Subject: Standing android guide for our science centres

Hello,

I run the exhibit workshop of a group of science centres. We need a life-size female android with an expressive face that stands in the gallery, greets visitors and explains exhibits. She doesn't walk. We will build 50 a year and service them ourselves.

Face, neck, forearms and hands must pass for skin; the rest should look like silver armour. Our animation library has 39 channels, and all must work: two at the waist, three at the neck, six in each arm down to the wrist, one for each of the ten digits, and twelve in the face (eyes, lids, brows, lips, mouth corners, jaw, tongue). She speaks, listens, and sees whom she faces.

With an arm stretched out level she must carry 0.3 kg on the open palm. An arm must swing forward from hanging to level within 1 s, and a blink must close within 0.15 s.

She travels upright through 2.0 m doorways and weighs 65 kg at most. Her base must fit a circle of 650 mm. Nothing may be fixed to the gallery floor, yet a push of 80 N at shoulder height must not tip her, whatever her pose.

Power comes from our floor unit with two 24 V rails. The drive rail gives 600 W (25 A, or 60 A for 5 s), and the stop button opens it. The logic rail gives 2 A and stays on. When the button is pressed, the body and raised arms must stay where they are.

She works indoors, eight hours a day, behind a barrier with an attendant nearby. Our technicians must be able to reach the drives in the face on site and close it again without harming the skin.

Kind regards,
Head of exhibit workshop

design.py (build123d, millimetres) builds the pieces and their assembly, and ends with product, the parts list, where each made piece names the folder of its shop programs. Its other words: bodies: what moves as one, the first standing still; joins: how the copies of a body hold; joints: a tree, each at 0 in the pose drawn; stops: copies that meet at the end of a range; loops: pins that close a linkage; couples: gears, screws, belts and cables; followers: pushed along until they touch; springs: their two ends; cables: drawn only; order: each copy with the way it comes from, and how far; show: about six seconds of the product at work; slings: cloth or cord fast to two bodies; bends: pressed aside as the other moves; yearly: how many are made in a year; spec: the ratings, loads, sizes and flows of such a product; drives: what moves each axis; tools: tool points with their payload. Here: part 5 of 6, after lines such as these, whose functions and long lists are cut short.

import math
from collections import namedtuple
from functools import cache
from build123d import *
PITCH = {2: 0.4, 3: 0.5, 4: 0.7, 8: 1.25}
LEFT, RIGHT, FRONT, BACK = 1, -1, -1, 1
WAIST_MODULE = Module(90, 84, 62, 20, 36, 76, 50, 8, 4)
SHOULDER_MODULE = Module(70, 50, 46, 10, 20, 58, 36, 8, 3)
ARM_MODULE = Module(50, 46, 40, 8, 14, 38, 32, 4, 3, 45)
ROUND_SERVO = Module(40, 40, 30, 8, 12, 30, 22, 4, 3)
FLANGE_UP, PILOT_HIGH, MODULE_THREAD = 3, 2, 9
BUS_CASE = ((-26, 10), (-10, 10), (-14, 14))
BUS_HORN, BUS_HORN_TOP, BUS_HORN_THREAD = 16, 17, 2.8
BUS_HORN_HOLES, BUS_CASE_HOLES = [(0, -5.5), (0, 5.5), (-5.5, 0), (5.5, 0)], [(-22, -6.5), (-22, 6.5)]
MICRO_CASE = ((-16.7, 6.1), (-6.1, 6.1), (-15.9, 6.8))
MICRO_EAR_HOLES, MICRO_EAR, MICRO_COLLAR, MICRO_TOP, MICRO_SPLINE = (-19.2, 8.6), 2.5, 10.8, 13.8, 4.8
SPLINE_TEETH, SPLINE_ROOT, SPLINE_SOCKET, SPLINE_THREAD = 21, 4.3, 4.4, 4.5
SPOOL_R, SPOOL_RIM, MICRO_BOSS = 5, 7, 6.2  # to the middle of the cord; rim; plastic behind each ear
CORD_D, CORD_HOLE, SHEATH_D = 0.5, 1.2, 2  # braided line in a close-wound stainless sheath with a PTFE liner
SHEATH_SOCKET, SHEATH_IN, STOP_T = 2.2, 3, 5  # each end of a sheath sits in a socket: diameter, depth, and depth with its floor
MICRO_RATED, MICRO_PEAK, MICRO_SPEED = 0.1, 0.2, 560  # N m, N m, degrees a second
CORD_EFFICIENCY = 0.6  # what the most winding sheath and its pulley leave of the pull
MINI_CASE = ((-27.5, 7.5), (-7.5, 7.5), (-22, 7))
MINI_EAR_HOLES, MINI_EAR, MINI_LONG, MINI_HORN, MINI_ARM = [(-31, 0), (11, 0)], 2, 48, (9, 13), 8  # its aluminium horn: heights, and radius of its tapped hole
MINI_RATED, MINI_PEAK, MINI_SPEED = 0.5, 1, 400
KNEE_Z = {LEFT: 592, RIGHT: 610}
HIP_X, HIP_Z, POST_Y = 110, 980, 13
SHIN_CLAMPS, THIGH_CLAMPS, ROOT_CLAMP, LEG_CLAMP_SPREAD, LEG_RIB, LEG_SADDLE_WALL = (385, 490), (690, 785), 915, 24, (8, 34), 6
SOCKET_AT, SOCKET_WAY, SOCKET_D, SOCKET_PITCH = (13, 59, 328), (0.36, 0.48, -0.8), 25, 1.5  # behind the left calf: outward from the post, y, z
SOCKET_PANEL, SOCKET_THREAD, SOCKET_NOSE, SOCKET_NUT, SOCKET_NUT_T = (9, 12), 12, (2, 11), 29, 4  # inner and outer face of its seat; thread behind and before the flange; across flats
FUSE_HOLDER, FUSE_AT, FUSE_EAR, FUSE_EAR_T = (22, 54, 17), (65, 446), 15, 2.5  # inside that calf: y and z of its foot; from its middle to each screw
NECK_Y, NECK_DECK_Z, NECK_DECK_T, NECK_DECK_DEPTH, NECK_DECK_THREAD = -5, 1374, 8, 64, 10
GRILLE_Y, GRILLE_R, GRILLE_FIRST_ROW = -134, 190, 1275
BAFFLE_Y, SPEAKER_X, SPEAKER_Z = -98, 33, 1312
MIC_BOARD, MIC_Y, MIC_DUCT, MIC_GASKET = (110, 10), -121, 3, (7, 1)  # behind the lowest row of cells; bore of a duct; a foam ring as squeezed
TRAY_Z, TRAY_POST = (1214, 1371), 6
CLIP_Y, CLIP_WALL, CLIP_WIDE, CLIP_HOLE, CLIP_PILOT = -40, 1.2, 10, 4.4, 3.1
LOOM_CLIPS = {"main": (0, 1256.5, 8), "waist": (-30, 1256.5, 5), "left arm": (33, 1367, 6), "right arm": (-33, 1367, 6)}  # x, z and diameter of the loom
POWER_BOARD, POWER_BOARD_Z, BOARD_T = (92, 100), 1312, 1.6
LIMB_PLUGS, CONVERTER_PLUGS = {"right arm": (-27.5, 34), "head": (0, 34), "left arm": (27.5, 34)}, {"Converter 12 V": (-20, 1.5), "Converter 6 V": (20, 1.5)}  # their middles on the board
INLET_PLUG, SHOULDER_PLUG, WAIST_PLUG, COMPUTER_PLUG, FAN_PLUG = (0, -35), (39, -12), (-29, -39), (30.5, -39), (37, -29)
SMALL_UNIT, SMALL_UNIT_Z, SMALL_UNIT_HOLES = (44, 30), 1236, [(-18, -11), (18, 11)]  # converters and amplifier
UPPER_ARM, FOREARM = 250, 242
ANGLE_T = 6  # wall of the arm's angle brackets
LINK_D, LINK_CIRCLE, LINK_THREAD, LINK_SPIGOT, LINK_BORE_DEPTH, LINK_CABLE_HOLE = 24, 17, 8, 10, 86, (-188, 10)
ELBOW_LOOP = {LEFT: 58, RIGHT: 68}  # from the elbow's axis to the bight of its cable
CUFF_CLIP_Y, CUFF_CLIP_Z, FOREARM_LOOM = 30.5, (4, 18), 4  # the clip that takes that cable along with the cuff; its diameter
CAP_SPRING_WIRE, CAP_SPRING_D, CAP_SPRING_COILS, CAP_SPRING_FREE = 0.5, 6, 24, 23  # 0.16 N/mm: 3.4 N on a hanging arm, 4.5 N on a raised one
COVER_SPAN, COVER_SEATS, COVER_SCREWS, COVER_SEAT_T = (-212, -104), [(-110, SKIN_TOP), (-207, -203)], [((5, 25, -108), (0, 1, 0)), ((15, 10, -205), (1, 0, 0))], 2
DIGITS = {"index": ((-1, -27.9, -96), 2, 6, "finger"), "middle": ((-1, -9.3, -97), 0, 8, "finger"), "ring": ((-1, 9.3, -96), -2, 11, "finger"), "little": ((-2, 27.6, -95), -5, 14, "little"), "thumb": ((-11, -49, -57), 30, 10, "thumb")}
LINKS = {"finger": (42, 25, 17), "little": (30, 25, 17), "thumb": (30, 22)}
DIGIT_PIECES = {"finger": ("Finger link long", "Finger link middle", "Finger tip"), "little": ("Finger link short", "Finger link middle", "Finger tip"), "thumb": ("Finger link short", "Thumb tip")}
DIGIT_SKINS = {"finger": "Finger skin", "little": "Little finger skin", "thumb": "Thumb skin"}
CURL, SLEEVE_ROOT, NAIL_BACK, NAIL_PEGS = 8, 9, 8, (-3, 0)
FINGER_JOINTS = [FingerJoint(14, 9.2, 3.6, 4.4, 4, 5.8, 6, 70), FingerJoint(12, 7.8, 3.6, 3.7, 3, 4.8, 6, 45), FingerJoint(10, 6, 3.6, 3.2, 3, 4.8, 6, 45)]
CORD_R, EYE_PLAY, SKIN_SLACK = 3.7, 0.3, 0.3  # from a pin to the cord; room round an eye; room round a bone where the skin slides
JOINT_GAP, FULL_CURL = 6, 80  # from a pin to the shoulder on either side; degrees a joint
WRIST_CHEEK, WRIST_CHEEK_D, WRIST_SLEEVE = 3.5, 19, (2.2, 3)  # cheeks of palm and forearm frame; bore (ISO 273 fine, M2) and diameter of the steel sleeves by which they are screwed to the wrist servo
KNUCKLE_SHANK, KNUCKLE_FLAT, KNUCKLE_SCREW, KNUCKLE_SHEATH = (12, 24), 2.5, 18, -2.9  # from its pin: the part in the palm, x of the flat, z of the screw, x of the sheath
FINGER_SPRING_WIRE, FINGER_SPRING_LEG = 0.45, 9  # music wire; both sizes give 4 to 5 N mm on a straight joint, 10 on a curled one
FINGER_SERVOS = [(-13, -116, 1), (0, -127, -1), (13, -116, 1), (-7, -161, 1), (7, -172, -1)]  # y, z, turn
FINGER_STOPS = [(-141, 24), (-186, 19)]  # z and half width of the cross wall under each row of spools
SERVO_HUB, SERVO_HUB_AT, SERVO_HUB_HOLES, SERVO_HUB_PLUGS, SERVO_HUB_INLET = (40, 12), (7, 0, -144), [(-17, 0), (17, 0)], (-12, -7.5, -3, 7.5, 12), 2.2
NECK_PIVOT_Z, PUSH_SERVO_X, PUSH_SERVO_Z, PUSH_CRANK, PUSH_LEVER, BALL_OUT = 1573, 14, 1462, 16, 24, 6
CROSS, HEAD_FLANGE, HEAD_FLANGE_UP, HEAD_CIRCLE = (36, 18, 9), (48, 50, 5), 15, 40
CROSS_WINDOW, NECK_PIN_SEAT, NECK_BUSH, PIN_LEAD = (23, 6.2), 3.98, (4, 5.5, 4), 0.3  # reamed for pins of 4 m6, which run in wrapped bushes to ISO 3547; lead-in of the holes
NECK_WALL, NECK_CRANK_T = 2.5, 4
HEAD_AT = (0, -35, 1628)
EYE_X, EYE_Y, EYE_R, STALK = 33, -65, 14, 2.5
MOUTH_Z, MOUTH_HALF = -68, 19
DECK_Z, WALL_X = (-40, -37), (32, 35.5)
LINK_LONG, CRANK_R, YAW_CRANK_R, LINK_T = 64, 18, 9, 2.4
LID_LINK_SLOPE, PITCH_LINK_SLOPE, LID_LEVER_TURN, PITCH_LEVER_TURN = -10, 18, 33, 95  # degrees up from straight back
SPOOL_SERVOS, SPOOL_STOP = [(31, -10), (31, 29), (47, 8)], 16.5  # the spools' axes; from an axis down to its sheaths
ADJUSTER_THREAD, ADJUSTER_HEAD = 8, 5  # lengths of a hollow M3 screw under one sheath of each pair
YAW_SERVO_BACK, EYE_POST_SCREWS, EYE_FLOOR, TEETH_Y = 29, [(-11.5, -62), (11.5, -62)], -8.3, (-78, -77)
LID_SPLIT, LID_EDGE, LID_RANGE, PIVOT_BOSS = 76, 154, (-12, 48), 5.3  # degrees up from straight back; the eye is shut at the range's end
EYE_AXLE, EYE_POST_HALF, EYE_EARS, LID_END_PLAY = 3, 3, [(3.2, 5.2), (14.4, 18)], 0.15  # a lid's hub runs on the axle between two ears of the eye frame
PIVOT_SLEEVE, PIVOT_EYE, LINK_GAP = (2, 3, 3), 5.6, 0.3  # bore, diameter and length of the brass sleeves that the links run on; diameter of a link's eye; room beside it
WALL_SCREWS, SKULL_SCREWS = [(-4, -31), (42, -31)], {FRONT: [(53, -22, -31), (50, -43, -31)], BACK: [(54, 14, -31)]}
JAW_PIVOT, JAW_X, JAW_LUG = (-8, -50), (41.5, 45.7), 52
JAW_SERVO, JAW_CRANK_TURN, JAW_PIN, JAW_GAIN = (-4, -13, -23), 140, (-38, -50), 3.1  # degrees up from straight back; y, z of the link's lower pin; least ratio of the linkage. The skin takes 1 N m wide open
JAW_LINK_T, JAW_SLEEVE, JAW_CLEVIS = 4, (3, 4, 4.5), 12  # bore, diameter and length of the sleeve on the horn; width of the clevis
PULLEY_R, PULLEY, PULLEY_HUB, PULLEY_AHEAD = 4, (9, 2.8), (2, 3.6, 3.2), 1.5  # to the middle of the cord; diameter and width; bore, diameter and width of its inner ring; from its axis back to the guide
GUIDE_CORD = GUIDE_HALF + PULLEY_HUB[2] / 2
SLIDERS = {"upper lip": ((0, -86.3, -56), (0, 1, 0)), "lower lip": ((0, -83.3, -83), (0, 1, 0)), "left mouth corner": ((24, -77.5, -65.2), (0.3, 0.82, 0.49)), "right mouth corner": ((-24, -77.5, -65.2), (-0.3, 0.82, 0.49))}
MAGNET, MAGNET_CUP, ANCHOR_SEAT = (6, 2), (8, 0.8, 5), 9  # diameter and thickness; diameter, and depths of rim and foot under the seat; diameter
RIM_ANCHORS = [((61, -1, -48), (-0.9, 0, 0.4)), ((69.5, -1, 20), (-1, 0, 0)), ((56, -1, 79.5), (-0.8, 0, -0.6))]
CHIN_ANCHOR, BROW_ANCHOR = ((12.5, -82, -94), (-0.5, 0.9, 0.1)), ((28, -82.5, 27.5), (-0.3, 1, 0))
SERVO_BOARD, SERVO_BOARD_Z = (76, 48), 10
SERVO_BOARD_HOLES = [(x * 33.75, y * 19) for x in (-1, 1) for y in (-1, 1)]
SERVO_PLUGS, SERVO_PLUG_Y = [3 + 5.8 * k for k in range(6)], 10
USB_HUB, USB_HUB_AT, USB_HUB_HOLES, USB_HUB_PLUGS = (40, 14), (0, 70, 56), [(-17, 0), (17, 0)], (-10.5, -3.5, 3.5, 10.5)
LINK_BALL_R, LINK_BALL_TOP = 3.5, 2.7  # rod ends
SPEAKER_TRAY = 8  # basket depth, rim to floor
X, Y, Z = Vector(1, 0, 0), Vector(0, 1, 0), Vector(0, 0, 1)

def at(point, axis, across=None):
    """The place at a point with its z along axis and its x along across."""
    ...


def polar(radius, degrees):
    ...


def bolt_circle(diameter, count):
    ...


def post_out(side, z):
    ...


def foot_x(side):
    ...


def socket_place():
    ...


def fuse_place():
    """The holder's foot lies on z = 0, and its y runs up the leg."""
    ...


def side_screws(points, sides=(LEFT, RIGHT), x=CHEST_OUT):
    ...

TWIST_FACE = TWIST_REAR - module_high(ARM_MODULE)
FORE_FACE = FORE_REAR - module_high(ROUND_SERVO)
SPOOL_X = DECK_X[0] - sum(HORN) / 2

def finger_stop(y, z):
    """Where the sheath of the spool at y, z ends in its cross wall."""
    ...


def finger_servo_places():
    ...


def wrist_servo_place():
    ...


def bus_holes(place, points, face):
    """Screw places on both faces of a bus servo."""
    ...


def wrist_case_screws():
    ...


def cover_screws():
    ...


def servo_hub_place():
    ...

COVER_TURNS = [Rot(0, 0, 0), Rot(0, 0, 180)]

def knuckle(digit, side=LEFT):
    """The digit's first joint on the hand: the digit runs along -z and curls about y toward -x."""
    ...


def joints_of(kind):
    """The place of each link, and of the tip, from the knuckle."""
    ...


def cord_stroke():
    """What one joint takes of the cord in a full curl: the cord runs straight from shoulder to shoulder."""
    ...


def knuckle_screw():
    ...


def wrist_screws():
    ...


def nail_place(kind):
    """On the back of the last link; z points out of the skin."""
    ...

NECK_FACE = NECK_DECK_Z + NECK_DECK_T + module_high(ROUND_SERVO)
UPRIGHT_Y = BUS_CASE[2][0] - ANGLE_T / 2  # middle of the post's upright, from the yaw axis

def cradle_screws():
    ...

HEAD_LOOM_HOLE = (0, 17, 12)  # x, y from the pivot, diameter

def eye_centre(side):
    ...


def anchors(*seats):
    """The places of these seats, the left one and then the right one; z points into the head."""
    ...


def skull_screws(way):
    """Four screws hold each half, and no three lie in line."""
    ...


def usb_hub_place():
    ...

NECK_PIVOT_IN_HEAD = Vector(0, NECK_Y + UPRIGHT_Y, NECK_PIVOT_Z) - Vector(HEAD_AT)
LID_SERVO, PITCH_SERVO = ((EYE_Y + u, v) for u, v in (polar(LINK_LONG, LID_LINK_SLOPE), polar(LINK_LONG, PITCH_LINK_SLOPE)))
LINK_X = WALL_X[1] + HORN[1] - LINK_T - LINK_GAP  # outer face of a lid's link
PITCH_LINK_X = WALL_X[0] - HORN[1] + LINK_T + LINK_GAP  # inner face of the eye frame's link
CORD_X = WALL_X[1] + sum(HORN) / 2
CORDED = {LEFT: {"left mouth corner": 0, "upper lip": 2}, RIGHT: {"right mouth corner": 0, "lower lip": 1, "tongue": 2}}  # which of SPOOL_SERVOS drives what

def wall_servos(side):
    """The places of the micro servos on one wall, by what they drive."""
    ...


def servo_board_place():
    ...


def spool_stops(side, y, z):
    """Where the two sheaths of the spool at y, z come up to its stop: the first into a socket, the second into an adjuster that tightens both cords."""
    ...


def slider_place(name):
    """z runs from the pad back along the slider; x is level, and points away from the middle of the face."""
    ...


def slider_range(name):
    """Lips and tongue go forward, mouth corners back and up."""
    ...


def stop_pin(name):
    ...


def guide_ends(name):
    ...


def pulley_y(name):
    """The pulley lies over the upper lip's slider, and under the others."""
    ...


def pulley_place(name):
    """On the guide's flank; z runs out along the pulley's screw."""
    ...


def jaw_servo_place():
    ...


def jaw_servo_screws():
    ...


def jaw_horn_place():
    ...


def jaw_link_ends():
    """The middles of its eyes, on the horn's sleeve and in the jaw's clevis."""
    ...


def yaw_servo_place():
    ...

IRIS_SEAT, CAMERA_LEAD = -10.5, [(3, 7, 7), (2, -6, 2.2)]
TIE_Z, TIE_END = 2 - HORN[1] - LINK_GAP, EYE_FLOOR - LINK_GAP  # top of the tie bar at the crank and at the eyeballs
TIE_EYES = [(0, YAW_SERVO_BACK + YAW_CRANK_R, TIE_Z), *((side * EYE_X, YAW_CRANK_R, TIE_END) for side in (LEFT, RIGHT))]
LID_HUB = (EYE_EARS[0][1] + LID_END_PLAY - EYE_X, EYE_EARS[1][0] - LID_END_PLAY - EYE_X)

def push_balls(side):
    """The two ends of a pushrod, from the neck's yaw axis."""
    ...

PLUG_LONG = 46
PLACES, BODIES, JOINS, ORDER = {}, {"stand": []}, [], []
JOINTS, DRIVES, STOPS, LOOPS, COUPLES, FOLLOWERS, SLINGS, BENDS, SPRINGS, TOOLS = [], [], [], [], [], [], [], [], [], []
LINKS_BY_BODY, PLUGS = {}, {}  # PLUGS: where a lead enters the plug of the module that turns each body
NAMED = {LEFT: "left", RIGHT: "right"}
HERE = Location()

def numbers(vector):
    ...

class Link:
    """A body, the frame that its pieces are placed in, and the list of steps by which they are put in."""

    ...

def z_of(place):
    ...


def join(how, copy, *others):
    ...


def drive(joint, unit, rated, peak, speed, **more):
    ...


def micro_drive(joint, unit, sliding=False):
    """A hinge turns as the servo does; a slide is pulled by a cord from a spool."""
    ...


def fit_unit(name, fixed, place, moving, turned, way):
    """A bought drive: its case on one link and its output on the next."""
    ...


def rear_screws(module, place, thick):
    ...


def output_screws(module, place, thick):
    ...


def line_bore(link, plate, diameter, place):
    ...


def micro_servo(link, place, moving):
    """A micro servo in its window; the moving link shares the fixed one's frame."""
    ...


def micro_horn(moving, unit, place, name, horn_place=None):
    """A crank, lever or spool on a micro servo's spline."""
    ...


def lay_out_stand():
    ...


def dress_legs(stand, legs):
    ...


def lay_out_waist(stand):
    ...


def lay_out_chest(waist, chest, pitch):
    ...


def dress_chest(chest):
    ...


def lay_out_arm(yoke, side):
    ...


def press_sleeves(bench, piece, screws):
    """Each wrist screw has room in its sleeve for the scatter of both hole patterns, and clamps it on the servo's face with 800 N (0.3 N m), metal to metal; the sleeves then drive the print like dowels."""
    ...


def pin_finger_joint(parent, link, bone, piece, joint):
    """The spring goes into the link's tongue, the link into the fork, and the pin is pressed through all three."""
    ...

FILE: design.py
def lay_out_hand(fore, frame, side):
    name, places = NAMED[side], dict(zip(DIGITS, finger_servo_places()))
    spools = {digit: fore.next(f"{name} {digit} spool") for digit in DIGITS}
    servos = {digit: micro_servo(fore, places[digit], spools[digit]) for digit in DIGITS}
    for digit, spool in spools.items():
        micro_horn(spool, servos[digit], places[digit], "Spool")
        fore.joint(spool.body, spool, (places[digit] * Pos(0, 0, MICRO_COLLAR)).position, X)
    fore.fit("Servo hub", servo_hub_place(), X, 30)
    fore.screws("Tapping screw 2.2x6.5", [servo_hub_place() * Pos(x, y, 0) for x, y in SERVO_HUB_HOLES], BOARD_T)
    hand, wrist = fore.next(f"{name} hand", Pos(0, 0, -FOREARM)), wrist_servo_place()
    drive(f"{name} wrist", fit_unit("Bus servo", fore, wrist, hand, Pos(0, 0, FOREARM) * wrist, -Z), 1.5, 3, 300)
    fore.screws("Screw M2x8", wrist_case_screws(), WRIST_CHEEK)
    fore.joint(f"{name} wrist", hand, (0, 0, -FOREARM), Y, (-40, 40))

    bench, tips = hand.aside(), {}
    palm = bench.fit(f"Palm {name}")
    press_sleeves(bench, palm, wrist_screws())
    for digit, (*_, kind) in DIGITS.items():
        seat, first = bench.next(hand.body, knuckle(digit, side)), f"{name} {digit} 1"
        root = seat.aside()
        bone, links = root.fit("Knuckle"), [root.next(f"{name} {digit} {k + 1}", place) for k, place in enumerate(joints_of(kind)[:-1])]
        for parent, link, piece, joint in zip([root, *links], links, DIGIT_PIECES[kind], FINGER_JOINTS):
            bone = pin_finger_joint(parent, link, bone, piece, joint)
        seat.mount(root, f"{name} {digit}", -Z, 20)
        seat.screws("Tapping screw 1.9x6", [knuckle_screw()], COVER_SEAT_T)
        # One cord passes all joints at the same radius against like springs, so they curl alike until a link lies on something, and the others close on round it
        COUPLES.extend({"follows": link.body, "drive": first, "ratio": 1, "cable": True} for link in links[1:])
        turns = math.degrees(len(links) * cord_stroke() / SPOOL_R) / FULL_CURL
        COUPLES.append({"follows": f"{name} {digit} spool", "drive": first, "ratio": round(turns, 2), "cable": True})
        gain = CORD_EFFICIENCY * turns / len(links)  # what the cord gives each joint after its sheath, on average over the curl
        drive(first, servos[digit], MICRO_RATED * gain, MICRO_PEAK * gain, MICRO_SPEED / turns)
        tips[digit] = links, bone
    hand.mount(bench, f"{name} hand", -Z)
    hand.screws("Screw M2x6", wrist_screws(), WRIST_CHEEK)
    for turn in COVER_TURNS:
        half = fore.next(fore.body, turn)
        half.fit("Forearm cover", HERE, X, 40)
        half.screws("Tapping screw 1.9x6", cover_screws(), COVER_SEAT_T)
    skin = fore.fit("Forearm skin", HERE, -Z, 340)
    join("press", skin, frame)
    SLINGS.append([skin, fore.body, hand.body])  # its lower bead lies in the palm's groove, so the seam goes with the hand
    TOOLS.append({"on": palm, "at": hand.point((-15, 0, -60)), "payload_kg": 0.3})

    join("press", hand.fit(f"Hand skin {name}", Pos(0, 0, FOREARM), -Z, 200), palm)
    for digit, (*_, kind) in DIGITS.items():
        links, bone = tips[digit]
        tip = Link(links[-1].body, links[0].frame, hand.steps)
        cover = tip.fit(DIGIT_SKINS[kind], HERE, -Z, 100)
        join("press", cover, bone)
        join("press", tip.fit("Nail", nail_place(kind), z_of(nail_place(kind)), 8), bone)
        SLINGS.append([cover, hand.body, tip.body])


def lay_out_neck(neck):
    """The bushes and pins of the universal joint are pressed in on the bench, each flush with its outer face."""
    pivot, bench = Vector(0, UPRIGHT_Y, NECK_PIVOT_Z), neck.aside()
    cross = bench.next("neck cross", Pos(pivot))
    head = neck.next("head", Pos(Vector(HEAD_AT) - Y * NECK_Y))

    def bushed(link, name, axis, length):
        part = link.aside()
        body = part.fit(name)
        for way in (axis, -axis):
            join("press", part.fit("Neck bush", at(way * (length / 2 - NECK_BUSH[2]), way), way, 6), body)
        link.mount(part, name.lower(), Z, 20)
        return body

    post = bench.fit("Neck post", at((0, UPRIGHT_Y - ANGLE_T / 2, NECK_FACE), Z, Y))
    line_bore(bench, post, ROUND_SERVO.pilot, Pos(0, 0, NECK_FACE + ANGLE_T))
    block_ = bushed(cross, "Neck cross", Y, CROSS[1])
    cross.seen_by(bench).pin("Pin 4x18", at((0, -CROSS[1] / 2, 0), Y), post)
    bushed(cross.seen_by(head).on(bench), "Head flange", X, HEAD_FLANGE[0])
    for side in NAMED:
        cross.pin("Pin 4x12", at((side * (HEAD_FLANGE[0] / 2 - 12), 0, 0), X * side), block_)
    neck.mount(bench, "neck joint", Z)
    neck.screws("Screw M3x12", output_screws(ROUND_SERVO, at((0, 0, NECK_DECK_Z + NECK_DECK_T), Z, -Y), ANGLE_T))
    neck.joint("neck roll", cross, pivot, Y, (-15, 15))  # in a full nod the cranks have about 7 degrees of this left
    cross.joint("neck pitch", head, (0, 0, 0), X, (-25, 25))

    cranks, centres = {side: neck.next(f"{name} neck crank") for side, name in NAMED.items()}, {side: Vector(side * PUSH_SERVO_X, 0, PUSH_SERVO_Z) for side in NAMED}
    for side, axis, other in zip(NAMED, ("neck roll", "neck pitch"), ("neck pitch", "neck roll")):
        servo = at(centres[side], Y, -Z)  # sockets up
        unit = fit_unit("Bus servo", neck, servo, cranks[side], at(centres[side], Y, X * side), Y)
        drive(axis, unit, 2, 4, 200, **{"with": other})  # the two servos turn against each other to nod and alike to tilt; each is listed for one axis
        neck.screws("Screw M2x10", bus_holes(servo, BUS_CASE_HOLES, BUS_CASE[2][1])[:2], ANGLE_T)
    neck.fit("Neck cradle", HERE, Y, 40)
    neck.screws("Tapping screw 2.9x16", cradle_screws(), ANGLE_T)
    for side, name in NAMED.items():
        crank, pushrod, (low, high) = cranks[side], neck.next(f"{name} pushrod"), push_balls(side)
        horn = at(centres[side], Y, X * side)
        crank.fit("Neck crank", horn * Pos(0, 0, BUS_HORN_TOP), Y, 10)
        crank.screws("Screw M2x6", [horn * Pos(x, y, BUS_HORN_TOP) for x, y in BUS_HORN_HOLES], NECK_CRANK_T)
        seats = at(low - Y * BALL_OUT, Y), at(high - X * side * BALL_OUT, X * side)
        flange = neck.seen_by(head)
        neck.put([pushrod.hold("Pushrod", at(low, high - low, X)), crank.hold("Pushrod ball", seats[0]), flange.hold("Pushrod ball", seats[1])], Y, 40)
        for link, seat in zip((crank, flange), seats):
            link.screws("Screw M3x12", [seat], BALL_OUT + LINK_BALL_TOP)
        neck.joint(crank.body, crank, centres[side], Y, (-60, 60))
        crank.joint(pushrod.body, pushrod, low, high - low, (-60, 60), "ball")
        pushrod.loop(head, high, X, type="ball")
    return head


def pivot_sleeve(link, place):
    """A screw clamps a sleeve on the face at that place, and a link's reamed eye runs on the sleeve."""
    link.fit("Pivot sleeve", place, z_of(place), 5)
    link.screws("Tapping screw 1.9x8", [place], PIVOT_SLEEVE[2])


def four_bar(fixed, name, pivot, face, side, lever_turn, rocker, path, in_line=False):
    """The link from a servo's crank to a lever of the same length on the eyes' axis; side is the way that the servo points. in_line: crank and lever lie on the same side of the link."""
    crank, link = fixed.next(f"{name} crank"), fixed.next(f"{name} link")
    way, arm = X * side, Vector(0, *polar(CRANK_R, lever_turn))
    near, far = Vector(face, *pivot) + arm, Vector(face, EYE_Y, 0) + arm
    link.fit("Face link", at(near, way, far - near), path)
    pivot_sleeve(link, at(near, way))
    pivot_sleeve(fixed.seen_by(rocker).on(fixed), at(far + way * LINK_GAP, -way) if in_line else at(far - way * (LINK_T + LINK_GAP), way))
    fixed.joint(crank.body, crank, (face, *pivot), X, (-70, 70))
    crank.joint(link.body, link, near, X, (-70, 70))
    link.loop(rocker, far, X)


def lay_out_eyes(bench):
    """The eye unit is built on its post and tried on a servo tester."""
    unit = bench.aside()
    frame = unit.next("eye frame", Pos(0, EYE_Y, 0))
    post = unit.fit("Eye post")
    stalks = frame.fit("Eye frame", HERE, Y, 20)
    lids, eyes, carriers, shells = {}, {}, {}, {}
    for side, name in NAMED.items():
        lids[side] = unit.next(f"{name} lid", Pos(eye_centre(side)))
        carriers[side] = lids[side].fit(f"Lid carrier {name}", HERE, -Y, 30)
        bench.joint(lids[side].body, lids[side], (side * (EYE_X + sum(LID_HUB) / 2), EYE_Y, 0), X, LID_RANGE)
    unit.pin("Pin 3x36", at((EYE_EARS[1][1], EYE_Y, 0), -X), post, room=20)
    bench.joint("eye pitch", frame, (0, EYE_Y, 0), X, (-30, 30))
    for side, name in NAMED.items():
        eye = eyes[side] = unit.next(f"{name} eye", Pos(eye_centre(side)))
        white = eye.fit("Eyeball", HERE, -Y, 30)
        join("glue", eye.fit("Eye camera", HERE, -Y, 14), white)
        eye.seen_by(frame).pin("Pin 2x20", Pos(0, 0, -10), stalks, room=5)
        frame.joint(eye.body, eye, (side * EYE_X, 0, 0), Z, (-30, 30))
        shells[side] = lids[side].fit("Eyelid", HERE, -Y, 20)
        join("glue", shells[side], carriers[side])
    crank, tie = frame.next("eye crank"), frame.next("eye tie bar")
    servo = micro_servo(frame, yaw_servo_place(), crank)
    micro_horn(crank, servo, yaw_servo_place(), "Eye crank", yaw_servo_place() * Rot(0, 0, -90))
    micro_drive("left eye", servo)  # the tie bar takes the right eye along
    tie.fit("Eye tie bar", HERE, -Z, 10)
    pivot_sleeve(crank, at(Vector(TIE_EYES[0]) + Z * LINK_GAP, -Z))
    frame.joint(crank.body, crank, (0, YAW_SERVO_BACK, 0), Z, (-40, 40))
    eyes[LEFT].joint(tie.body, tie, (0, YAW_CRANK_R, TIE_END), Z, (-40, 40))
    tie.loop(crank, (0, YAW_SERVO_BACK + YAW_CRANK_R, TIE_Z), Z)
    tie.loop(eyes[RIGHT], (-EYE_X, YAW_CRANK_R, TIE_END), Z)
    for eye in eyes.values():
        pivot_sleeve(eye, at((0, YAW_CRANK_R, EYE_FLOOR), -Z))
    bench.mount(unit, "eyes", Z)
    bench.screws("Tapping screw 2.9x9.5", [at((x, y, DECK_Z[0]), -Z) for x, y in EYE_POST_SCREWS])
    return frame, lids, shells


def fit_magnets(link, piece, places):
    """One magnet of each pair is glued into its cup. The skin's magnet is laid on it, and is bonded to its seat through a patch of gauze when the face is first tried on."""
    loose = []
    for place in places:
        inner = link.fit("Magnet 6x2", place * Pos(0, 0, MAGNET[1]), -z_of(place), 5)
        loose.append(link.fit("Magnet 6x2", place, -z_of(place), 5))
        join("glue", inner, piece)
        join("magnet", loose[-1], inner)
    return loose


def fit_pulley(link, name):
    wheel, place = link.next(f"{name} pulley"), pulley_place(name)
    way = {"upper lip": -Y, "lower lip": [(-4, 0, 3), (-4, -25, 3)]}.get(name, z_of(place))
    link.put([link.hold("Cord pulley hub", place), wheel.hold("Cord pulley", place)], way, 8)
    link.screws("Tapping screw 1.9x8", [place], PULLEY_HUB[2], room=1)
    link.joint(wheel.body, wheel, (place * Pos(0, 0, PULLEY_HUB[2] / 2)).position, z_of(place) * pulley_y(name))
    COUPLES.append({"follows": wheel.body, "drive": name, "ratio": round(math.degrees(1 / PULLEY_R), 2), "cable": True})


def fit_slider(link, name, piece="Skin slider", **more):
    """A slider in its square way, with the pin that stops it and takes its two cords."""
    slider, place = link.next(name), slider_place(name)
    body = slider.fit(piece, place, -z_of(place), 50)
    slider.pin("Pin 2x14", place * at((-7, 0, stop_pin(name)), X), body, then=-Z if name == "upper lip" else None, how="glue", room=-2.3)
    link.joint(name, slider, (place * Pos(0, 0, stop_pin(name))).position, z_of(place), slider_range(name), "slide", **more)
    if name in SLIDERS:
        fit_magnets(slider, body, [place])


def lay_out_jaw_drive(bench):
    """The servo stands on the deck, and its link hangs through the slot until the jaw is pinned to it."""
    crank, link, (top, pin) = bench.next("jaw crank"), bench.next("jaw link"), jaw_link_ends()
    unit = fit_unit("Mini servo", bench, jaw_servo_place(), crank, jaw_horn_place(), [(-1, 0, 0), (-1, -16, 0), (-1, -16, 60)])
    bench.screws("Tapping screw 2.9x9.5", jaw_servo_screws(), MINI_EAR)
    drive("jaw", unit, MINI_RATED * JAW_GAIN, MINI_PEAK * JAW_GAIN, MINI_SPEED / JAW_GAIN)
    seat = jaw_horn_place() * Pos(MINI_ARM, 0, MINI_HORN[1])
    link.fit("Jaw link", at(top, -X, pin - top), top - pin, 30)
    crank.fit("Jaw sleeve", seat, -X, 6)
    crank.screws("Screw M3x8", [seat], JAW_SLEEVE[2])
    bench.joint(crank.body, crank, (jaw_horn_place() * Pos(0, 0, MINI_CASE[2][1])).position, X, (-10, 80))
    crank.joint(link.body, link, top, X, (-80, 10))
    return link


def lay_out_head(head):
    bench = head.aside()
    deck = bench.fit("Head deck")
    for fit in (fit_pulley, fit_slider):
        for name in SLIDERS:
            if name != "lower lip":
                fit(bench, name)
    jaw_link = lay_out_jaw_drive(bench)
    join("glue", bench.fit("Teeth", at((0, TEETH_Y[0], MOUTH_Z + 7), -Z, -X), -Z, 10), deck)
    frame, lids, shells = lay_out_eyes(bench)

    for side, name in NAMED.items():
        wall = bench.aside()
        wall.fit(f"Servo wall {name}")
        for what, place in wall_servos(side).items():
            joint = f"{name} {what}" if what in ("lid", "brow") else what
            moving = wall.next(joint if what == "brow" else f"{joint} crank" if what in ("lid", "eye pitch") else f"{joint} spool")
            servo = micro_servo(wall, place, moving)
            if what == "brow":
                fit_magnets(moving, micro_horn(moving, servo, place, f"Brow lever {name}", HERE), [anchors(BROW_ANCHOR)[side == RIGHT]])
                micro_drive(joint, servo)
                bench.joint(joint, moving, place.position, -X, (-8, 8))
            elif what in ("lid", "eye pitch"):
                micro_horn(moving, servo, place, "Face crank", at(place.position, z_of(place), (0, *polar(1, LID_LEVER_TURN if what == "lid" else PITCH_LEVER_TURN))))
                micro_drive(joint, servo)
            else:
                micro_horn(moving, servo, place, "Spool")
                micro_drive(joint, servo, sliding=True)
                bench.joint(moving.body, moving, place.position, X)
                COUPLES.append({"follows": moving.body, "drive": joint, "ratio": round(math.degrees(1 / SPOOL_R), 2), "cable": True})
        wall.put([wall.hold("Cord adjuster", spool_stops(side, *SPOOL_SERVOS[k])[1]) for k in CORDED[side].values()], -Z, ADJUSTER_THREAD + 1)
        bench.mount(wall, f"{name} servo wall", Z, 110)
        bench.screws("Tapping screw 2.9x9.5", side_screws(WALL_SCREWS, [side], WALL_X[1]))
        four_bar(bench, f"{name} lid", LID_SERVO, side * LINK_X, side, LID_LEVER_TURN, lids[side], [(0, 0, 6), (side * 30, 0, 6)])
    four_bar(bench, "eye pitch", PITCH_SERVO, PITCH_LINK_X, RIGHT, PITCH_LEVER_TURN, frame, [(0, 34, 12), (0, 34, 60)], in_line=True)
    bench.fit("Servo board", servo_board_place(), Y, 20)
    bench.screws("Tapping screw 2.2x6.5", [servo_board_place() * Pos(x, y, 0) for x, y in SERVO_BOARD_HOLES], BOARD_T)
    head.mount(bench, "head", Z)
    head.screws("Screw M4x8", [Pos(x, NECK_PIVOT_IN_HEAD.Y + y, DECK_Z[1]) for x, y in bolt_circle(HEAD_CIRCLE, 4)])

    jaw = head.next("jaw").aside()
    bone = jaw.fit("Jaw")
    fit_magnets(jaw, bone, anchors(CHIN_ANCHOR))
    fit_pulley(jaw, "lower lip")
    fit_pulley(jaw, "tongue")
    fit_slider(jaw, "lower lip")
    fit_slider(jaw, "tongue", "Tongue", after={"jaw": 20})
    join("glue", jaw.fit("Teeth", Pos(0, TEETH_Y[1], MOUTH_Z - 8), Z, 10), bone)
    head.mount(jaw, "jaw", [(0, 0, -15), (0, -80, -50)])
    for side in NAMED:
        head.pin("Pin 3x10", at((side * (JAW_X[0] + 0.5), *JAW_PIVOT), X * side), deck)
    head.joint("jaw", jaw, (0, *JAW_PIVOT), X, (0, 20))
    pin = jaw_link_ends()[1]
    jaw.on(head).pin("Pin 3x12", at(pin - X * JAW_CLEVIS / 2, X), bone)
    jaw_link.loop(jaw, pin, X)

    skull = head.fit("Skull front", HERE, -Y, 100)
    rim = fit_magnets(head, skull, anchors(*RIM_ANCHORS))
    cap = head.aside()
    crown = cap.fit("Skull cap")
    cap.fit("USB hub", usb_hub_place(), -Y, 20)
    cap.screws("Tapping screw 2.2x6.5", [usb_hub_place() * Pos(x, y, 0) for x, y in USB_HUB_HOLES], BOARD_T)
    head.mount(cap, "skull cap", Y, 100)
    head.screws("Tapping screw 2.9x9.5", skull_screws(FRONT) + skull_screws(BACK), 3)
    face = head.fit("Face skin", HERE, -Y, 120)
    join("press", face, skull)  # stretched over the skull
    join("glue", face, *rim)  # silicone adhesive on primed magnets. Nothing else is bonded to the head: for service the face peels off its magnets and folds down on its seam with the neck skin
    for side, name in NAMED.items():
        lashes = lids[side].on(head).fit(f"Lashes {name}", HERE, -Y, 12)
        join("glue", lashes, shells[side])
        BENDS.append([lashes, face])
    SLINGS.append([face, "head", "jaw"])
    join("glue", head.fit("Wig", HERE, Z, 260), crown)  # wig tape, which peels off for service


def lay_out():
    stand, legs = lay_out_stand()
    waist, chest, pitch = lay_out_waist(stand)
    neck, yokes = lay_out_chest(waist, chest, pitch)
    head = lay_out_neck(neck)
    dress_legs(stand, legs)
    dress_chest(chest)
    lay_out_head(head)
    for side, yoke in yokes.items():
        lay_out_arm(yoke, side)


lay_out()


# The supply unit on the floor (left out) gives two isolated rails of 24 V. Its stop button drops a two-channel relay in the drive rail; the logic rail stays on.
# Without the drive rail the brakes of waist, shoulders, arm twists and elbows close, and head and hands sink slowly against their servos' gears. Each module has
# its own driver, brake output and absolute encoders, so it knows its angle when the rail comes back. Currents are peaks, with the branch's fuse in brackets.
#   drive rail, 24 V 25 A and 60 A for 5 s (40 A slow, in the calf), on the socket's two 70 A contacts and cores of 6 mm2: main loom, power board; from there to
#       the waist, 9 A (10 A): pitch and yaw module, on cores of 1.3 mm2
#       each shoulder's pitch module, 6 A (7.5 A)
#       each arm, 11 A (15 A) on two pairs: roll, twist and elbow modules, on drops of 1 mm2
#       the converters, 15 A (20 A), on cores of 0.75 mm2, two or three to a pole:
#           12 V 20 A: the three neck servos, 7 A (7.5 A); forearm and wrist servo of each arm, 5 A (7.5 A)
#           6 V 25 A: the hub of each hand's five servos, 5 A (7.5 A); the servo board with eleven micro servos and the jaw's, 13 A (15 A) on two pairs
#   logic rail, 24 V 2 A, on two of the 5 A contacts: main loom, power board (3 A); from there to computer and fan. The third is the loom's screen
#   The computer's RS-485 and serial buses run in the limbs' looms. No current passes through a module: each has one 4-pole plug (its rail, return, A and B)
#   on a short drop from a splice in the trunk. An arm's trunk has eleven cores; the 24 V pairs end at the elbow's splice, and the seven cores for 12 V, 6 V and
#   both buses run on unbroken to the forearm, where three go to the hub's inlet and four to the wrist servo.
#   The amplifier, the microphones behind the grille and the hub in the head take 5 V from the computer's USB; both cameras plug into that hub, and the
#   loudspeakers hang on the amplifier. The operator's laptop reaches the computer by Wi-Fi.
# In the limbs each rail has its own return, and a pair is two thin-walled ETFE cores of 0.5 mm2, good for 7.5 A. A loom that passes a hollow joint is crimped and tested
# on the bench; it goes through with bare contacts, which then click into their keyed housing.
# A loom is loose cores in a braided sleeve, so that it can twist in the hollow joints; it is drawn as one round cable

CABLES = []


def cable(diameter, *runs, finish="black rubber"):
    """Each run is a body and points in its frame; the cable flows smoothly through them."""
    stops = [(body, Vector(LINKS_BY_BODY[body].point(point))) for body, *points in runs for point in points]
    ways = [(b - a).normalized() for (_, a), (_, b) in zip(stops, stops[1:])]
    CABLES.append({"d": diameter, "finish": finish, "through": [[body, numbers(point), numbers((a + b).normalized())] for (body, point), a, b in zip(stops, ways[:1] + ways, ways + ways[-1:])]})


def cord(spool, sheath, pulled):
    """A cord from its spool to what it pulls, and the sheath that it runs in from stop to stop."""
    cable(CORD_D, spool, *sheath, *pulled, finish="white plastic")
    cable(SHEATH_D, *sheath, finish="white plastic")


def splice(diameter, *run):
    """Where a loom branches: crimped joints under a glue-lined shrink boot."""
    cable(diameter, run)


def across(side, *points):
    return [(side * x, y, z) for x, y, z in points]


def through_clip(loom, way=1):
    x, z, _ = LOOM_CLIPS[loom]
    return [(x, CLIP_Y, z + way * end) for end in (-CLIP_WIDE / 2, CLIP_WIDE / 2)]


def on_board(plug, high=8):
    """That far over a socket of the power board."""
    return plug[0], -TRAY_POST - BOARD_T - high, POWER_BOARD_Z + plug[1]


def wire_trunk():
    plug = lambda out: (socket_place() * Pos(0, 0, SOCKET_PANEL[1] + out)).position
    foot, fuse = foot_x(LEFT), lambda along: (fuse_place() * Pos(0, along, FUSE_HOLDER[2] / 2)).position
    cable(12, ("stand", plug(PLUG_LONG), plug(PLUG_LONG + 20), (foot + 48, 96, 222), (foot + 84, 66, 160), (foot + 92, 52, 90), (foot + 68, 78, 32), (foot + 20, 150, 19), (foot - 30, 230, 14), (foot - 60, 330, 3), (foot - 80, 420, 3)))
    behind_post = lambda y, *heights: [(post_out(LEFT, z), POST_Y + y, z) for z in heights]
    knee, (low, high) = KNEE_Z[LEFT], SHIN_CLAMPS
    in_leg = [*behind_post(25.5, knee - 42, knee + 48), *behind_post(28, THIGH_CLAMPS[0] - 20, THIGH_CLAMPS[1], ROOT_CLAMP - 25)]
    cable(7, ("stand", plug(-SOCKET_THREAD - 7), (204, 46, 355), (198, 43, 379), *behind_post(28, low + 25, high, high + 30), in_leg[0]))  # the return and the logic rail
    cable(8, ("stand", *in_leg, (115, 41, 919), (87, 37, 943), (50, 22, 942), (19, 11, 950), (5, 3, 976), (3, 3, 1000), (3, 4, 1065)),
          ("waist", (1, 2, 1089), (2, -9, 1103), (5, -31, 1114), (3, -50, 1133)), ("chest", (0, -57, 1170), (1, -44, 1214), (0, CLIP_Y, 1240), *through_clip("main"), (0, -38, 1268), (0, -31, 1274), on_board(INLET_PLUG, 13)))
    cable(4, ("stand", plug(-SOCKET_THREAD - 7) + Vector(0, 5, 3), (205, 54, 356), (196, 55, 390), fuse(-FUSE_HOLDER[1] / 2)))  # the plus core goes through the inlet fuse
    cable(4, ("stand", fuse(FUSE_HOLDER[1] / 2), fuse(FUSE_HOLDER[1] / 2 + 12), *behind_post(32, high + 25), in_leg[0]))  # and on in the main loom's sleeve
    cable(5, ("chest", on_board(WAIST_PLUG), (-30, -33, 1272), *through_clip("waist", -1), (-30, CLIP_Y, 1249)))
    splice(8, "chest", (-30, CLIP_Y, 1249), (-30, CLIP_Y, 1236))
    cable(4, ("chest", (-28, CLIP_Y, 1236), (-27, -45, 1223), (-25, -67, 1203)), ("waist", (-22, -76, 1179), (-22, -64, 1162), *PLUGS["chest"]))
    cable(4, ("chest", (-32, CLIP_Y, 1236), (-33, -42, 1222), (-35, -51, 1199)), ("waist", (-31, -60, 1165), (-26, -55, 1142), (-12, -43, 1123), (-6, -28, 1109), (-5, -9, 1098)),
          ("stand", (-4, -2, 1070), (-4, -3, 980), (6, -4, 960), (35, 5, 954), (52, 16, 967), (60, 22, 990), (62, 17, 999), (58, 6, 1005), *PLUGS["waist"]))
    for side, socket in zip((RIGHT, LEFT), CONVERTER_PLUGS.values()):
        cable(6, ("chest", on_board(socket, 11), *across(side, (19, -32, 1309), (15, -46, 1290), (11, -52, 1262), (9, -40, 1241), (7, -19, SMALL_UNIT_Z))))
    for side in NAMED:
        cable(3, ("chest", (side * 18, 20, 1236), *across(side, (34, 24, 1244), (47, 14, 1268), (48.5, 0, 1276), (47, -30, 1282), (38, -66, 1290), (SPEAKER_X, BAFFLE_Y + SPEAKER_TRAY + 1.3, SPEAKER_Z - 16))))  # loudspeaker, two cores
    cable(3, ("chest", on_board(COMPUTER_PLUG), (35, -24, 1276), (44, -19, 1281), (48.5, 0, 1283), (44, 18, 1274), (28, 22, 1266), (18, 18, 1275)))  # computer
    cable(3, ("chest", (0, 18, 1275), (0, 24, 1262), (0, 23, 1248), (0, 18, 1240)))  # amplifier
    cable(2, ("chest", (0, MIC_Y + BOARD_T + 4, GRILLE_FIRST_ROW), (-3, -109, 1272), (-10, -101, 1266), (-30, -75, 1268), (-42, -40, 1286), (-48.5, -8, 1286), (-48, 4, 1283), (-42, 18, 1274), (-28, 22, 1266), (-18, 18, 1275)))  # microphones
    for k, colour in enumerate(("red", "black")):  # fan, on a plug of 2.5 mm pitch
        out, up = 2.5 * k, 2 * k
        cable(1.2, ("chest", on_board((FAN_PLUG[0] - 1.25 + out, FAN_PLUG[1])), (39 + out, -21, 1287 + up), (47 + k, -15, 1290 + up), (48.5, 0, 1291 + up), (44, 30, 1298 + up), (30, 66, 1314 + up), (20, 77, 1318 + 2 * up)), finish=f"{colour} plastic")


def wire_arm(side):
    """The trunk has slack for each joint's whole range: a turn under the roll drive, inside the shell, and a loop behind the elbow, which enters the cuff from its open end and goes with it."""
    name = NAMED[side]
    run = lambda body, *points, to=None: (body if body == "chest" else f"{name} {body}", *across(side, *points), *PLUGS.get(f"{name} {to}", ()))
    cable(4, run("chest", on_board(SHOULDER_PLUG), (45, -19, 1306), (59, -17, 1322), (69, -7, 1347), to="shoulder"))
    cable(6, run("chest", on_board(LIMB_PLUGS["left arm"], 11), (30, -30, 1349), (32, -37, 1355), *through_clip("left arm"), (33, CLIP_Y, 1374)))
    splice(8, *run("chest", (33, CLIP_Y, 1374), (33, CLIP_Y, 1388)))
    cable(3, run("chest", (32, -38, 1388), (28, -33, 1397), (25, -22, 1410), (34, -13, 1423), (42, -10, 1426), (56, -6, 1422)), run("shoulder", (-68, 2, 2), (-61, 1, 3), (-52, 4, 2), to="arm"))
    cable(5, run("chest", (33, CLIP_Y, 1388), (33, CLIP_Y, 1391), (32, -35, 1405), (34, -22, 1414), (44, -12, 1418), (56, -9, 1419)), run("shoulder", (-64, -1, -1), (-52, 0, -7), (-44, 0, -21), (-38, -3, -36)),
          run("arm", (-30, -10, -43), (-11, -18, -47), (8, -20, -46), (24, -7, -46)))
    splice(7, *run("arm", (24, -7, -46), (28, 6, -46)))
    cable(3, run("arm", (28, 6, -48), (31, 14, -54), (30, 24, -61), (27, 26, -72), to="upper arm"))
    cable(5, run("arm", (28, 6, -46), (25, 29, -41), (9, 35, -37), (-5, 24, -39), (-3, 4, -52), (0, 0, -62), (0, 0, -72), (0, 0, TWIST_FACE)), run("upper arm", (0, -2, -154)))
    splice(7, *run("upper arm", (0, -2, -154), (0, -2, -168)))
    hole = LINK_D / 2, LINK_CABLE_HOLE[0]
    cable(3, run("upper arm", (-2, -2, -168), (-3, -3, -177), (-3, 2, -185), (-2.1, *hole), (-5, 23, -192), (-9, 28, -204), (-10, 25, -221), to="elbow"))
    bight = Vector(0, *polar(ELBOW_LOOP[side], 20)) - Z * UPPER_ARM
    top, foot = ((0, CUFF_CLIP_Y, CUFF_CLIP_Z[0] - down) for down in (2, 16))
    cable(FOREARM_LOOM, run("upper arm", (1, -2, -168), (1, -2, -172), (0, 3, -183), (1.6, *hole), (2, 24, -191), (1, 41, -203), bight),
          run("elbow", (0, CUFF_CLIP_Y - 4, 40), *((0, CUFF_CLIP_Y, z) for z in (CUFF_CLIP_Z[1] + 5, *CUFF_CLIP_Z[::-1])), top))
    splice(6, *run("elbow", top, foot))
    cable(3, run("elbow", foot, (2, 31, -33), (2, 32, -51), (1, 28, -58)) + (PLUGS[f"{name} forearm"][-1],))
    fore, (inlet, *hub) = f"{name} forearm", [(servo_hub_place() * Pos(x, 0, BOARD_T + 6)).position for x in (SERVO_HUB_INLET, *SERVO_HUB_PLUGS)]
    cable(FOREARM_LOOM, run("elbow", foot, (0, 25, -23), (-2, 14, -29), (-2, 3, -38), (0, 0, -47), (0, 0, FORE_FACE)), (fore, (1, 0, -94), (5, 0, -100), (18, 0, -109), (22, 0, -116)))
    splice(6, fore, (22, 0, -116), (22, 0, -128))
    cable(3, (fore, (22, 1, -128), (21, 1, -135), (18, 2, -141), inlet))  # 6 V and the serial bus
    cable(3, (fore, (22, -1, -128), (23, -3, -145), (19, 0, -174), (8, 0, -193), (0, 0, -206), (0, 0, -217)))  # 12 V and RS-485, to the wrist servo
    for (y, z, turn), plug in zip(sorted(FINGER_SERVOS), hub):  # flat leads of three cores
        cable(1.2, (fore, plug, (18.5, (plug.Y + y) / 2, (plug.Z + z - 5 * turn) / 2), (14.9, y, z - 5 * turn)), finish="orange plastic")

def string_hand(side):
    """A cord closes each digit, and the joints' springs open it and keep the cord taut. The sheaths lie slack in forearm, wrist and palm, so that the wrist doesn't pull the cords."""
    name, end = NAMED[side], KNUCKLE_SHANK[1]
    for digit, (y, z, _) in zip(DIGITS, FINGER_SERVOS):
        root, lengths, (_, start, stop) = knuckle(digit, side), LINKS[DIGITS[digit][3]], finger_stop(y, z).position
        lane = SHEATH_SOCKET * (sorted(y for y, _, _ in FINGER_SERVOS).index(y) - 2)
        over_spools = [(-18.3, lane * 0.6, -160), (-18.2, lane * 0.6, -187)] if stop > FINGER_STOPS[1][0] + STOP_T else []
        in_forearm = [(SPOOL_X, start, stop), (SPOOL_X, start, stop - SHEATH_IN - 1), *over_spools, (-13.4, lane, -205), (-12.2, lane + 8, -226), (-12, lane + 3, -243)]
        in_knuckle = [(root * Pos(KNUCKLE_SHEATH, 0, high)).position for high in (end + 4, end, end - SHEATH_IN)]
        bow = [(-8, -side * 11, -31), (-8, -side * 26, -29)] if digit == "thumb" else [(9, (in_knuckle[0].Y + lane) / 2, -45)]
        in_palm = [(-11.3, lane, -10), (-10.4, lane, -17), (-9.6, lane, -24), *bow, *in_knuckle]
        in_links = [(f"{name} {digit} {n + 1}", (-CORD_R, 0, -JOINT_GAP), (-CORD_R, 0, -length if n == len(lengths) - 1 else JOINT_GAP - length)) for n, length in enumerate(lengths)]
        cord((f"{name} {digit} spool", (SPOOL_X, start, z)), [(f"{name} forearm", *in_forearm), (f"{name} hand", *in_palm)], [(f"{name} hand", (root * Pos(-CORD_R, 0, JOINT_GAP)).position), *in_links])


def wire_head():
    hole, usb = NECK_PIVOT_IN_HEAD.Y + HEAD_LOOM_HOLE[1], [(usb_hub_place() * Pos(x, 0, BOARD_T + 4)).position for x in USB_HUB_PLUGS]
    cable(3, ("chest", on_board((-6, LIMB_PLUGS["head"][1]), 11), (-7, -37, 1356), (-5, -45, 1380), (-2, -40, 1392), *PLUGS["neck"]))  # neck yaw, from the head's plug
    face_x, push_x = -1.6, 2.1  # the five cores to the face and the four to the pushrod servos lie side by side in the yaw servo's bore
    cable(4, ("chest", on_board((3, LIMB_PLUGS["head"][1]), 11), (3, -28, 1353), (1, -20, 1362), (face_x, -7, 1368), (face_x, NECK_Y, 1380), (face_x, NECK_Y, NECK_FACE)), ("neck", (face_x, 0, 1474), (face_x, 2, 1496), (-2, 9, 1520), (-2, 3, 1556)), ("head", (-1.8, hole, -46), (-1.8, hole, -36), (-2, 40, -28), (-2, 56, -28), (-2, 67, -19), (-2, 70, -6)))
    cable(3, ("chest", on_board((8, LIMB_PLUGS["head"][1]), 11), (7, -28, 1353), (5, -20, 1362), (push_x, -7, 1368), (push_x, NECK_Y, 1380), (push_x, NECK_Y, NECK_FACE)),
          ("neck", (push_x, 0, 1474), (push_x, 0, 1488), (3, 0, 1499), (9, 2, 1505), (PUSH_SERVO_X, 3, 1497), (PUSH_SERVO_X, 3, 1487)))  # to the left pushrod servo
    cable(3, ("neck", (PUSH_SERVO_X, -3, 1487), (PUSH_SERVO_X - 1, -3, 1498), (0, -5, 1506), (1 - PUSH_SERVO_X, -3, 1498), (-PUSH_SERVO_X, -3, 1487)))  # and on to the right one
    cable(3, ("chest", (0, 18, 1359), (0, 30, 1364), (0, 36, 1382), (0, 31, 1430)), ("neck", (2, 26, 1480), (3, 16, 1524), (3, 5, 1556)), ("head", (2.4, hole, -46), (2.4, hole, -34), (3, 30, 10), (3, 42, 48), usb[2]))  # USB
    for side, name in NAMED.items():
        cable(1, ("head", usb[-1 if side == LEFT else 0], (side * 10, 46, 54), (side * 6, 10, 46), (side * 12, -20, 22), (side * 30, -44, 10)), (f"{name} eye", *CAMERA_LEAD))  # camera
        servos = [*wall_servos(side).values(), Pos(0, EYE_Y, 0) * yaw_servo_place() if side == RIGHT else jaw_servo_place() * Pos(-17, 0, MINI_CASE[2][0] - MICRO_CASE[2][0])]
        for k, place in enumerate(servos):  # flat leads of three cores
            end, outside = (place * Pos(-5, 0, MICRO_CASE[2][0])).position, (place * Pos(-5, 0, MICRO_CASE[2][0] - 5)).position
            lane = side * (4 + 1.6 * k)
            over = (side * 40, end.Y + 6, 57) if abs(end.X) > WALL_X[1] else (lane, outside.Y + 8, max(outside.Z, 10))
            cable(1.2, ("head", (side * SERVO_PLUGS[k], 67, SERVO_BOARD_Z + SERVO_PLUG_Y), (side * (5 + 4 * k), 68, 35), (lane, 56, 42), over, outside, end), finish="orange plastic")


SHEATH_WAYS = {"upper lip": ([(25, -16, -44), (2, -42, -44)], [(28, -18, -45), (13, -44, -50)]), "lower lip": ([(30, -12, -56), (17, -33, -82), (8, -46, -90)], [(30, -14, -62), (12, -30, -82), (-4, -40, -85)]),
               "tongue": ([(29, -4, -52), (20, -12, -66), (10, -14, -74)], [(29, -6, -48), (13, -11, -60), (-1, -13, -66)])}  # from under the deck to the guide: the pulley's sheath, and the other


def string_face(side):
    """Two cords from each spool, in sheaths that go down through the deck's bay and forward under the deck."""
    for what, k in CORDED[side].items():
        (y, z), place, (front, rear), axis = SPOOL_SERVOS[k], slider_place(what), guide_ends(what), pulley_y(what)
        for way in (-1, 1):
            start, lane, mouth = y + way * SPOOL_R, 38.4 - 4.4 * k + 1.1 * way, z - SPOOL_STOP - ADJUSTER_HEAD * (way > 0)
            spool, down = (f"{what} spool", (side * CORD_X, start, z)), [(CORD_X, start, mouth + SHEATH_IN), (CORD_X, start, mouth - 1)]
            bay = [[(47, start - 1, -38), (lane + 3, start - 7, -42.5)], [(53.5, start, -2), (53.5, start, -22), (50.5, start, -39), (lane + 7, start - 6, -46)], [(47, 42.5 + 2.5 * way, -32), (44, 41 + 2 * way, -42), (lane + 3, 32 + 2 * way, -44)]][k]
            on_guide = lambda *points: [(place * Pos(way * GUIDE_CORD, v * axis * (way < 0), w)).position for v, w in points]
            body = "jaw" if what in ("lower lip", "tongue") else "head"
            ahead = SHEATH_WAYS[what][way > 0] if what in SHEATH_WAYS else [(lane, -20, -44)]
            sheath = [("head", *across(side, *down, *bay, (lane, 10, -43.5), *ahead)), (body, *on_guide((2, rear + SHEATH_IN + 1), (2, rear)))]
            round_pulley = [(1 + u, front - PULLEY_AHEAD - PULLEY_R * v) for u, v in (polar(1, turn) for turn in range(0, 181, 30))]
            turned = [(body, *on_guide((2, front + 1))), (f"{what} pulley", *on_guide(*round_pulley)), (body, *on_guide((0, front + 1)))] if way < 0 else []
            cord(spool, sheath, [*turned, (what, *on_guide((0, stop_pin(what))))])


wire_trunk()
wire_head()
for side in NAMED:
    wire_arm(side)
    string_hand(side)
    string_face(side)


# ---- Pieces ----

SILVER, PALE, BLACK, SKIN, PLATE_GREY = "#7d8087 paint", "#c9ccd4 paint", "#17171a paint", "#e3b49c plastic", "#3a3c40 paint"
ALUMINIUM, STEEL = "aluminium 6061-T6", "mild steel S235"


def pair(*names):
    return [f"{name} {side}" for name in names for side in NAMED.values()]


def tapped(diameter, places, depth):
    return [{"male": False, "d": diameter, "pitch": PITCH[diameter], "from": numbers(place.position), "to": numbers((place * Pos(0, 0, -depth)).position)} for place in places]


def socket_thread(male, start, end):
    return {"male": male, "d": SOCKET_D, "pitch": SOCKET_PITCH, "from": [0, 0, start], "to": [0, 0, end]}


def module_parts(name, module, sold_as, grams, finish=BLACK):
    rear, front = rear_screws(module, HERE, 0), output_screws(module, HERE, 0)
    return {f"{name} case": {"bought": sold_as, "finish": finish, "grams": grams[0], "threads": tapped(module.thread, rear, MODULE_THREAD)},
            f"{name} output": {"bought": sold_as, "finish": "steel", "grams": grams[1], "threads": tapped(module.thread, front, MODULE_THREAD)}}


# material, finish, pieces
MADE = [
    (STEEL, PLATE_GREY, ["Base plate"]),
    (STEEL, BLACK, ["Foot iron", "Ankle cap", "Hip flange", *pair("Leg post")]),
    (ALUMINIUM, "black anodised aluminium", ["Pelvis plate", "Waist yoke", *pair("Chest plate"), "Neck deck", "Shoulder yoke", "Arm link", "Elbow fork", "Elbow link", "Neck post", "Neck cross", "Head flange", "Neck crank"]),
    (ALUMINIUM, "aluminium", ["Arm bracket"]),
    ("stainless steel 303", "stainless steel", ["Waist trunnion"]),
    ("PA12", SILVER, ["Shoe vamp", "Shoe heel", *pair("Shin front", "Shin back", "Thigh front", "Thigh back", "Hip plate", "Flank plate", "Shoulder front", "Shoulder back"), "Groin plate", "Hip disc", "Breastplate", "Rib plate", "Back plate",
                      "Upper arm front", "Upper arm back", "Elbow disc", "Cuff front", "Cuff back"]),
    ("PA12", PALE, ["Pelvis chevron", "Belt front", "Belt back", *pair("Collar plate"), "Shoulder cap"]),
    ("PA12", BLACK, ["Knee front", "Knee back", "Pelvis front", "Pelvis back", "Midriff", "Grille", "Elbow cover", "Cuff ring"]),
    ("PA12", "#222225 plastic", ["Speaker baffle", "Electronics tray", "Collar frame", "Cap post", "Neck cradle"]),
    ("PA12", "#e6e3dc plastic", ["Forearm frame", "Forearm cover", *pair("Palm", "Servo wall", "Brow lever"), "Knuckle", "Finger link long", "Finger link short", "Finger link middle", "Finger tip", "Thumb tip", "Spool", "Head deck", "Skull front", "Skull cap", "Jaw", "Jaw link",
                                 "Eye post", "Eye frame", "Face crank", "Eye crank", "Face link", "Eye tie bar", "Skin slider"]),
    ("resin", "#f2efe9 paint", ["Eyeball", "Teeth"]),
    ("resin", "#dba992 paint", ["Eyelid", *pair("Lid carrier")]),
    ("resin", "#e2a79d paint", ["Nail"]),
    ("resin", "#b5484f paint", ["Tongue"]),
    ("silicone", SKIN, ["Face skin", "Neck skin", "Forearm skin", *pair("Hand skin"), *DIGIT_SKINS.values()]),
    ("rubber", "black rubber", ["Base pad"]),
    ("FR4", "black plastic", ["Power board", "Servo board"]),
]
STANDARD = {"Screw": "ISO4762", "Countersunk screw": "ISO10642", "Tapping screw": "TAPPING", "Pin": "ISO2338", "Washer": "ISO7089", "Magnet": "MAGNET"}
SPEAKER = "small loudspeaker 50 x 16, 8 ohm, 1 W"
MINI_SERVO, CORD_PULLEY = "serial bus mini servo 6 V 1 Nm, steel gears, two ball bearings, with aluminium horn", "grooved ball-bearing pulley 2 x 9 x 2.8"
BUS_SERVO, MICRO_SERVO, BALL_LINK = "RS-485 bus servo 12 V 3 Nm with idler horn, in an aluminium case", "serial bus micro servo 6 V 0.2 Nm, metal gears, 300 degrees", "pushrod M3 with two hollow-ball rod ends"
PIECES = {name: {"folder": name.lower().replace(" ", "_"), "material": material, "finish": finish} for material, finish, names in MADE for name in names}
PIECES |= {name: {"bought": f"{STANDARD[kind]} {size}"} for name in PLACES for kind, size in [name.rsplit(" ", 1) if " " in name else (name, "")] if kind in STANDARD}
PIECES |= module_parts("Waist module", WAIST_MODULE, "hollow joint module 90 mm: 24 V 100 W brushless motor (0.5 Nm at 2000 rpm), strain wave gear 100:1, crossed roller bearing, spring-applied brake, absolute encoders on motor and output, driver", (1500, 250))
PIECES |= module_parts("Shoulder module", SHOULDER_MODULE, "hollow joint module 70 mm: 24 V 60 W brushless motor (0.19 Nm at 3000 rpm), strain wave gear 100:1, crossed roller bearing, spring-applied brake, absolute encoders on motor and output, driver", (560, 100))
PIECES |= module_parts("Arm module", ARM_MODULE, "hollow joint module 50 mm: 24 V 30 W brushless motor (0.095 Nm at 3000 rpm), strain wave gear 100:1, thin-section bearings, spring-applied brake, absolute encoders on motor and output, driver", (300, 60), SILVER)
PIECES |= module_parts("Round servo", ROUND_SERVO, "hollow RS-485 bus servo 40 mm, 12 V 4 Nm, two ball bearings, magnetic encoder", (135, 25))
PIECES |= {name: {"bought": f"nylon {kind} of {name.split()[-1]} mm", "finish": "black plastic", "grams": 0.5}
           for name in PLACES for start, kind in (("Cable bush", "cable bush for a hole"), ("Cable clip", "P-clip for a cable")) if name.startswith(start)}
PIECES |= {
    "Bus servo case": {"bought": BUS_SERVO, "finish": "black anodised aluminium", "grams": 48, "threads": tapped(2, bus_holes(HERE, BUS_CASE_HOLES, BUS_CASE[2][1]), 5)},
    "Bus servo output": {"bought": BUS_SERVO, "finish": "aluminium", "grams": 8, "threads": tapped(2, bus_holes(HERE, BUS_HORN_HOLES, BUS_HORN_TOP), BUS_HORN_THREAD)},
    "Micro servo case": {"bought": MICRO_SERVO, "finish": "black plastic", "grams": 12.5},
    "Micro servo output": {"bought": MICRO_SERVO, "finish": "brass", "grams": 0.5, "threads": tapped(2, [Pos(0, 0, MICRO_TOP)], SPLINE_THREAD)},
    "Mini servo case": {"bought": MINI_SERVO, "finish": "black anodised aluminium", "grams": 37},
    "Mini servo output": {"bought": MINI_SERVO, "finish": "aluminium", "grams": 3, "threads": tapped(3, [Pos(MINI_ARM, 0, MINI_HORN[1])], MINI_HORN[1] - MINI_HORN[0])},
    "Cord pulley": {"bought": CORD_PULLEY, "finish": "steel", "grams": 0.8},
    "Cord pulley hub": {"bought": CORD_PULLEY, "finish": "steel", "grams": 0.2},
    "Jaw sleeve": {"bought": "precision brass spacer sleeve 3 x 4 x 4.5", "material": "brass", "finish": "brass", "grams": 0.2},
    "Pushrod": {"bought": BALL_LINK, "finish": "stainless steel", "grams": 9},
    "Pushrod ball": {"bought": BALL_LINK, "finish": "brass", "grams": 1},
    "Pin 3x36": {"bought": "hardened steel shaft 3 x 36", "finish": "steel", "grams": 2},
    "Pivot sleeve": {"bought": "precision brass spacer sleeve 2 x 3 x 3", "material": "brass", "finish": "brass", "grams": 0.1},
    "Neck bush": {"bought": "wrapped composite bush 4 x 5.5 x 4", "finish": "steel", "grams": 0.34},
    "Cord adjuster": {"bought": f"cable adjuster M3 x {ADJUSTER_THREAD} for a sheath of {SHEATH_D} mm", "material": "brass", "finish": "brass", "grams": 0.9,
                      "threads": [{"male": True, "d": 3, "pitch": -PITCH[3], "from": [0, 0, 0], "to": [0, 0, -ADJUSTER_THREAD]}]},
    **{name: {"bought": "strip of false eyelashes, synthetic hair", "material": "polyester fibre", "finish": "black plastic", "grams": 0.05, "flexible": True} for name in pair("Lashes")},
    "Cap spring": {"bought": f"extension spring {CAP_SPRING_WIRE} x {CAP_SPRING_D}, {CAP_SPRING_COILS} coils, free length {CAP_SPRING_FREE}", "material": "spring steel", "finish": "blackened steel", "grams": 0.7},
    **{name: {"bought": f"torsion spring {FINGER_SPRING_WIRE} x {joint.coil}, {joint.coils} coils, legs {FINGER_SPRING_LEG}, wound up {joint.wound + CURL} degrees from free", "material": "spring steel", "finish": "steel", "grams": 0.13}
       for name, joint in zip(("Knuckle spring", "Finger spring"), FINGER_JOINTS)},
    "Wrist sleeve": {"bought": f"precision stainless dowel sleeve {WRIST_SLEEVE[0]} x {WRIST_SLEEVE[1]} x {WRIST_CHEEK}", "material": "stainless steel", "finish": "stainless steel", "grams": 0.09},
    "Servo hub": {"bought": "hub for serial bus servos 6 V 5 A: a 3-pole inlet for 8 A and five keyed sockets", "finish": "#1d5a38 plastic", "grams": 3},
    "Module plug": {"bought": "keyed push-in plug, two power contacts for 15 A and two signal contacts", "finish": "black plastic", "grams": 2},
    "Waist bearing inner ring": {"bought": "BEARING 6805"},
    "Waist bearing outer ring": {"bought": "BEARING 6805"},
    "Computer": {"bought": "single-board computer 24 V 15 W with heat sink, RS-485, serial port, USB and Wi-Fi", "finish": "black plastic", "grams": 110},
    "Converter 12 V": {"bought": "step-down converter 24 V to 12 V 20 A, with heat sink", "finish": "black plastic", "grams": 45},
    "Converter 6 V": {"bought": "step-down converter 24 V to 6 V 25 A, with heat sink", "finish": "black plastic", "grams": 45},
    "Amplifier": {"bought": "USB-powered class D amplifier 5 V 2 x 1 W", "finish": "black plastic", "grams": 18},
    "Speaker basket": {"bought": SPEAKER, "material": "zinc steel", "finish": "zinc steel", "grams": 35.7},
    "Speaker cone": {"bought": SPEAKER, "material": "paper or polyester film", "finish": "black", "grams": 0.5, "flexible": True},
    "Speaker gasket": {"bought": SPEAKER, "material": "grey board", "finish": "grey", "grams": 0.38},
    "Speaker terminals": {"bought": SPEAKER, "material": "epoxy board with solder pads", "finish": "green", "grams": 0.097},
    "Fan": {"bought": "axial fan 40 x 40 x 10, 24 V 1.2 W, 11 m3/h", "finish": "black plastic", "grams": 17},
    "USB hub": {"bought": "USB 2.0 hub board 5 V 0.3 W, three ports, keyed sockets", "finish": "#1d5a38 plastic", "grams": 4},
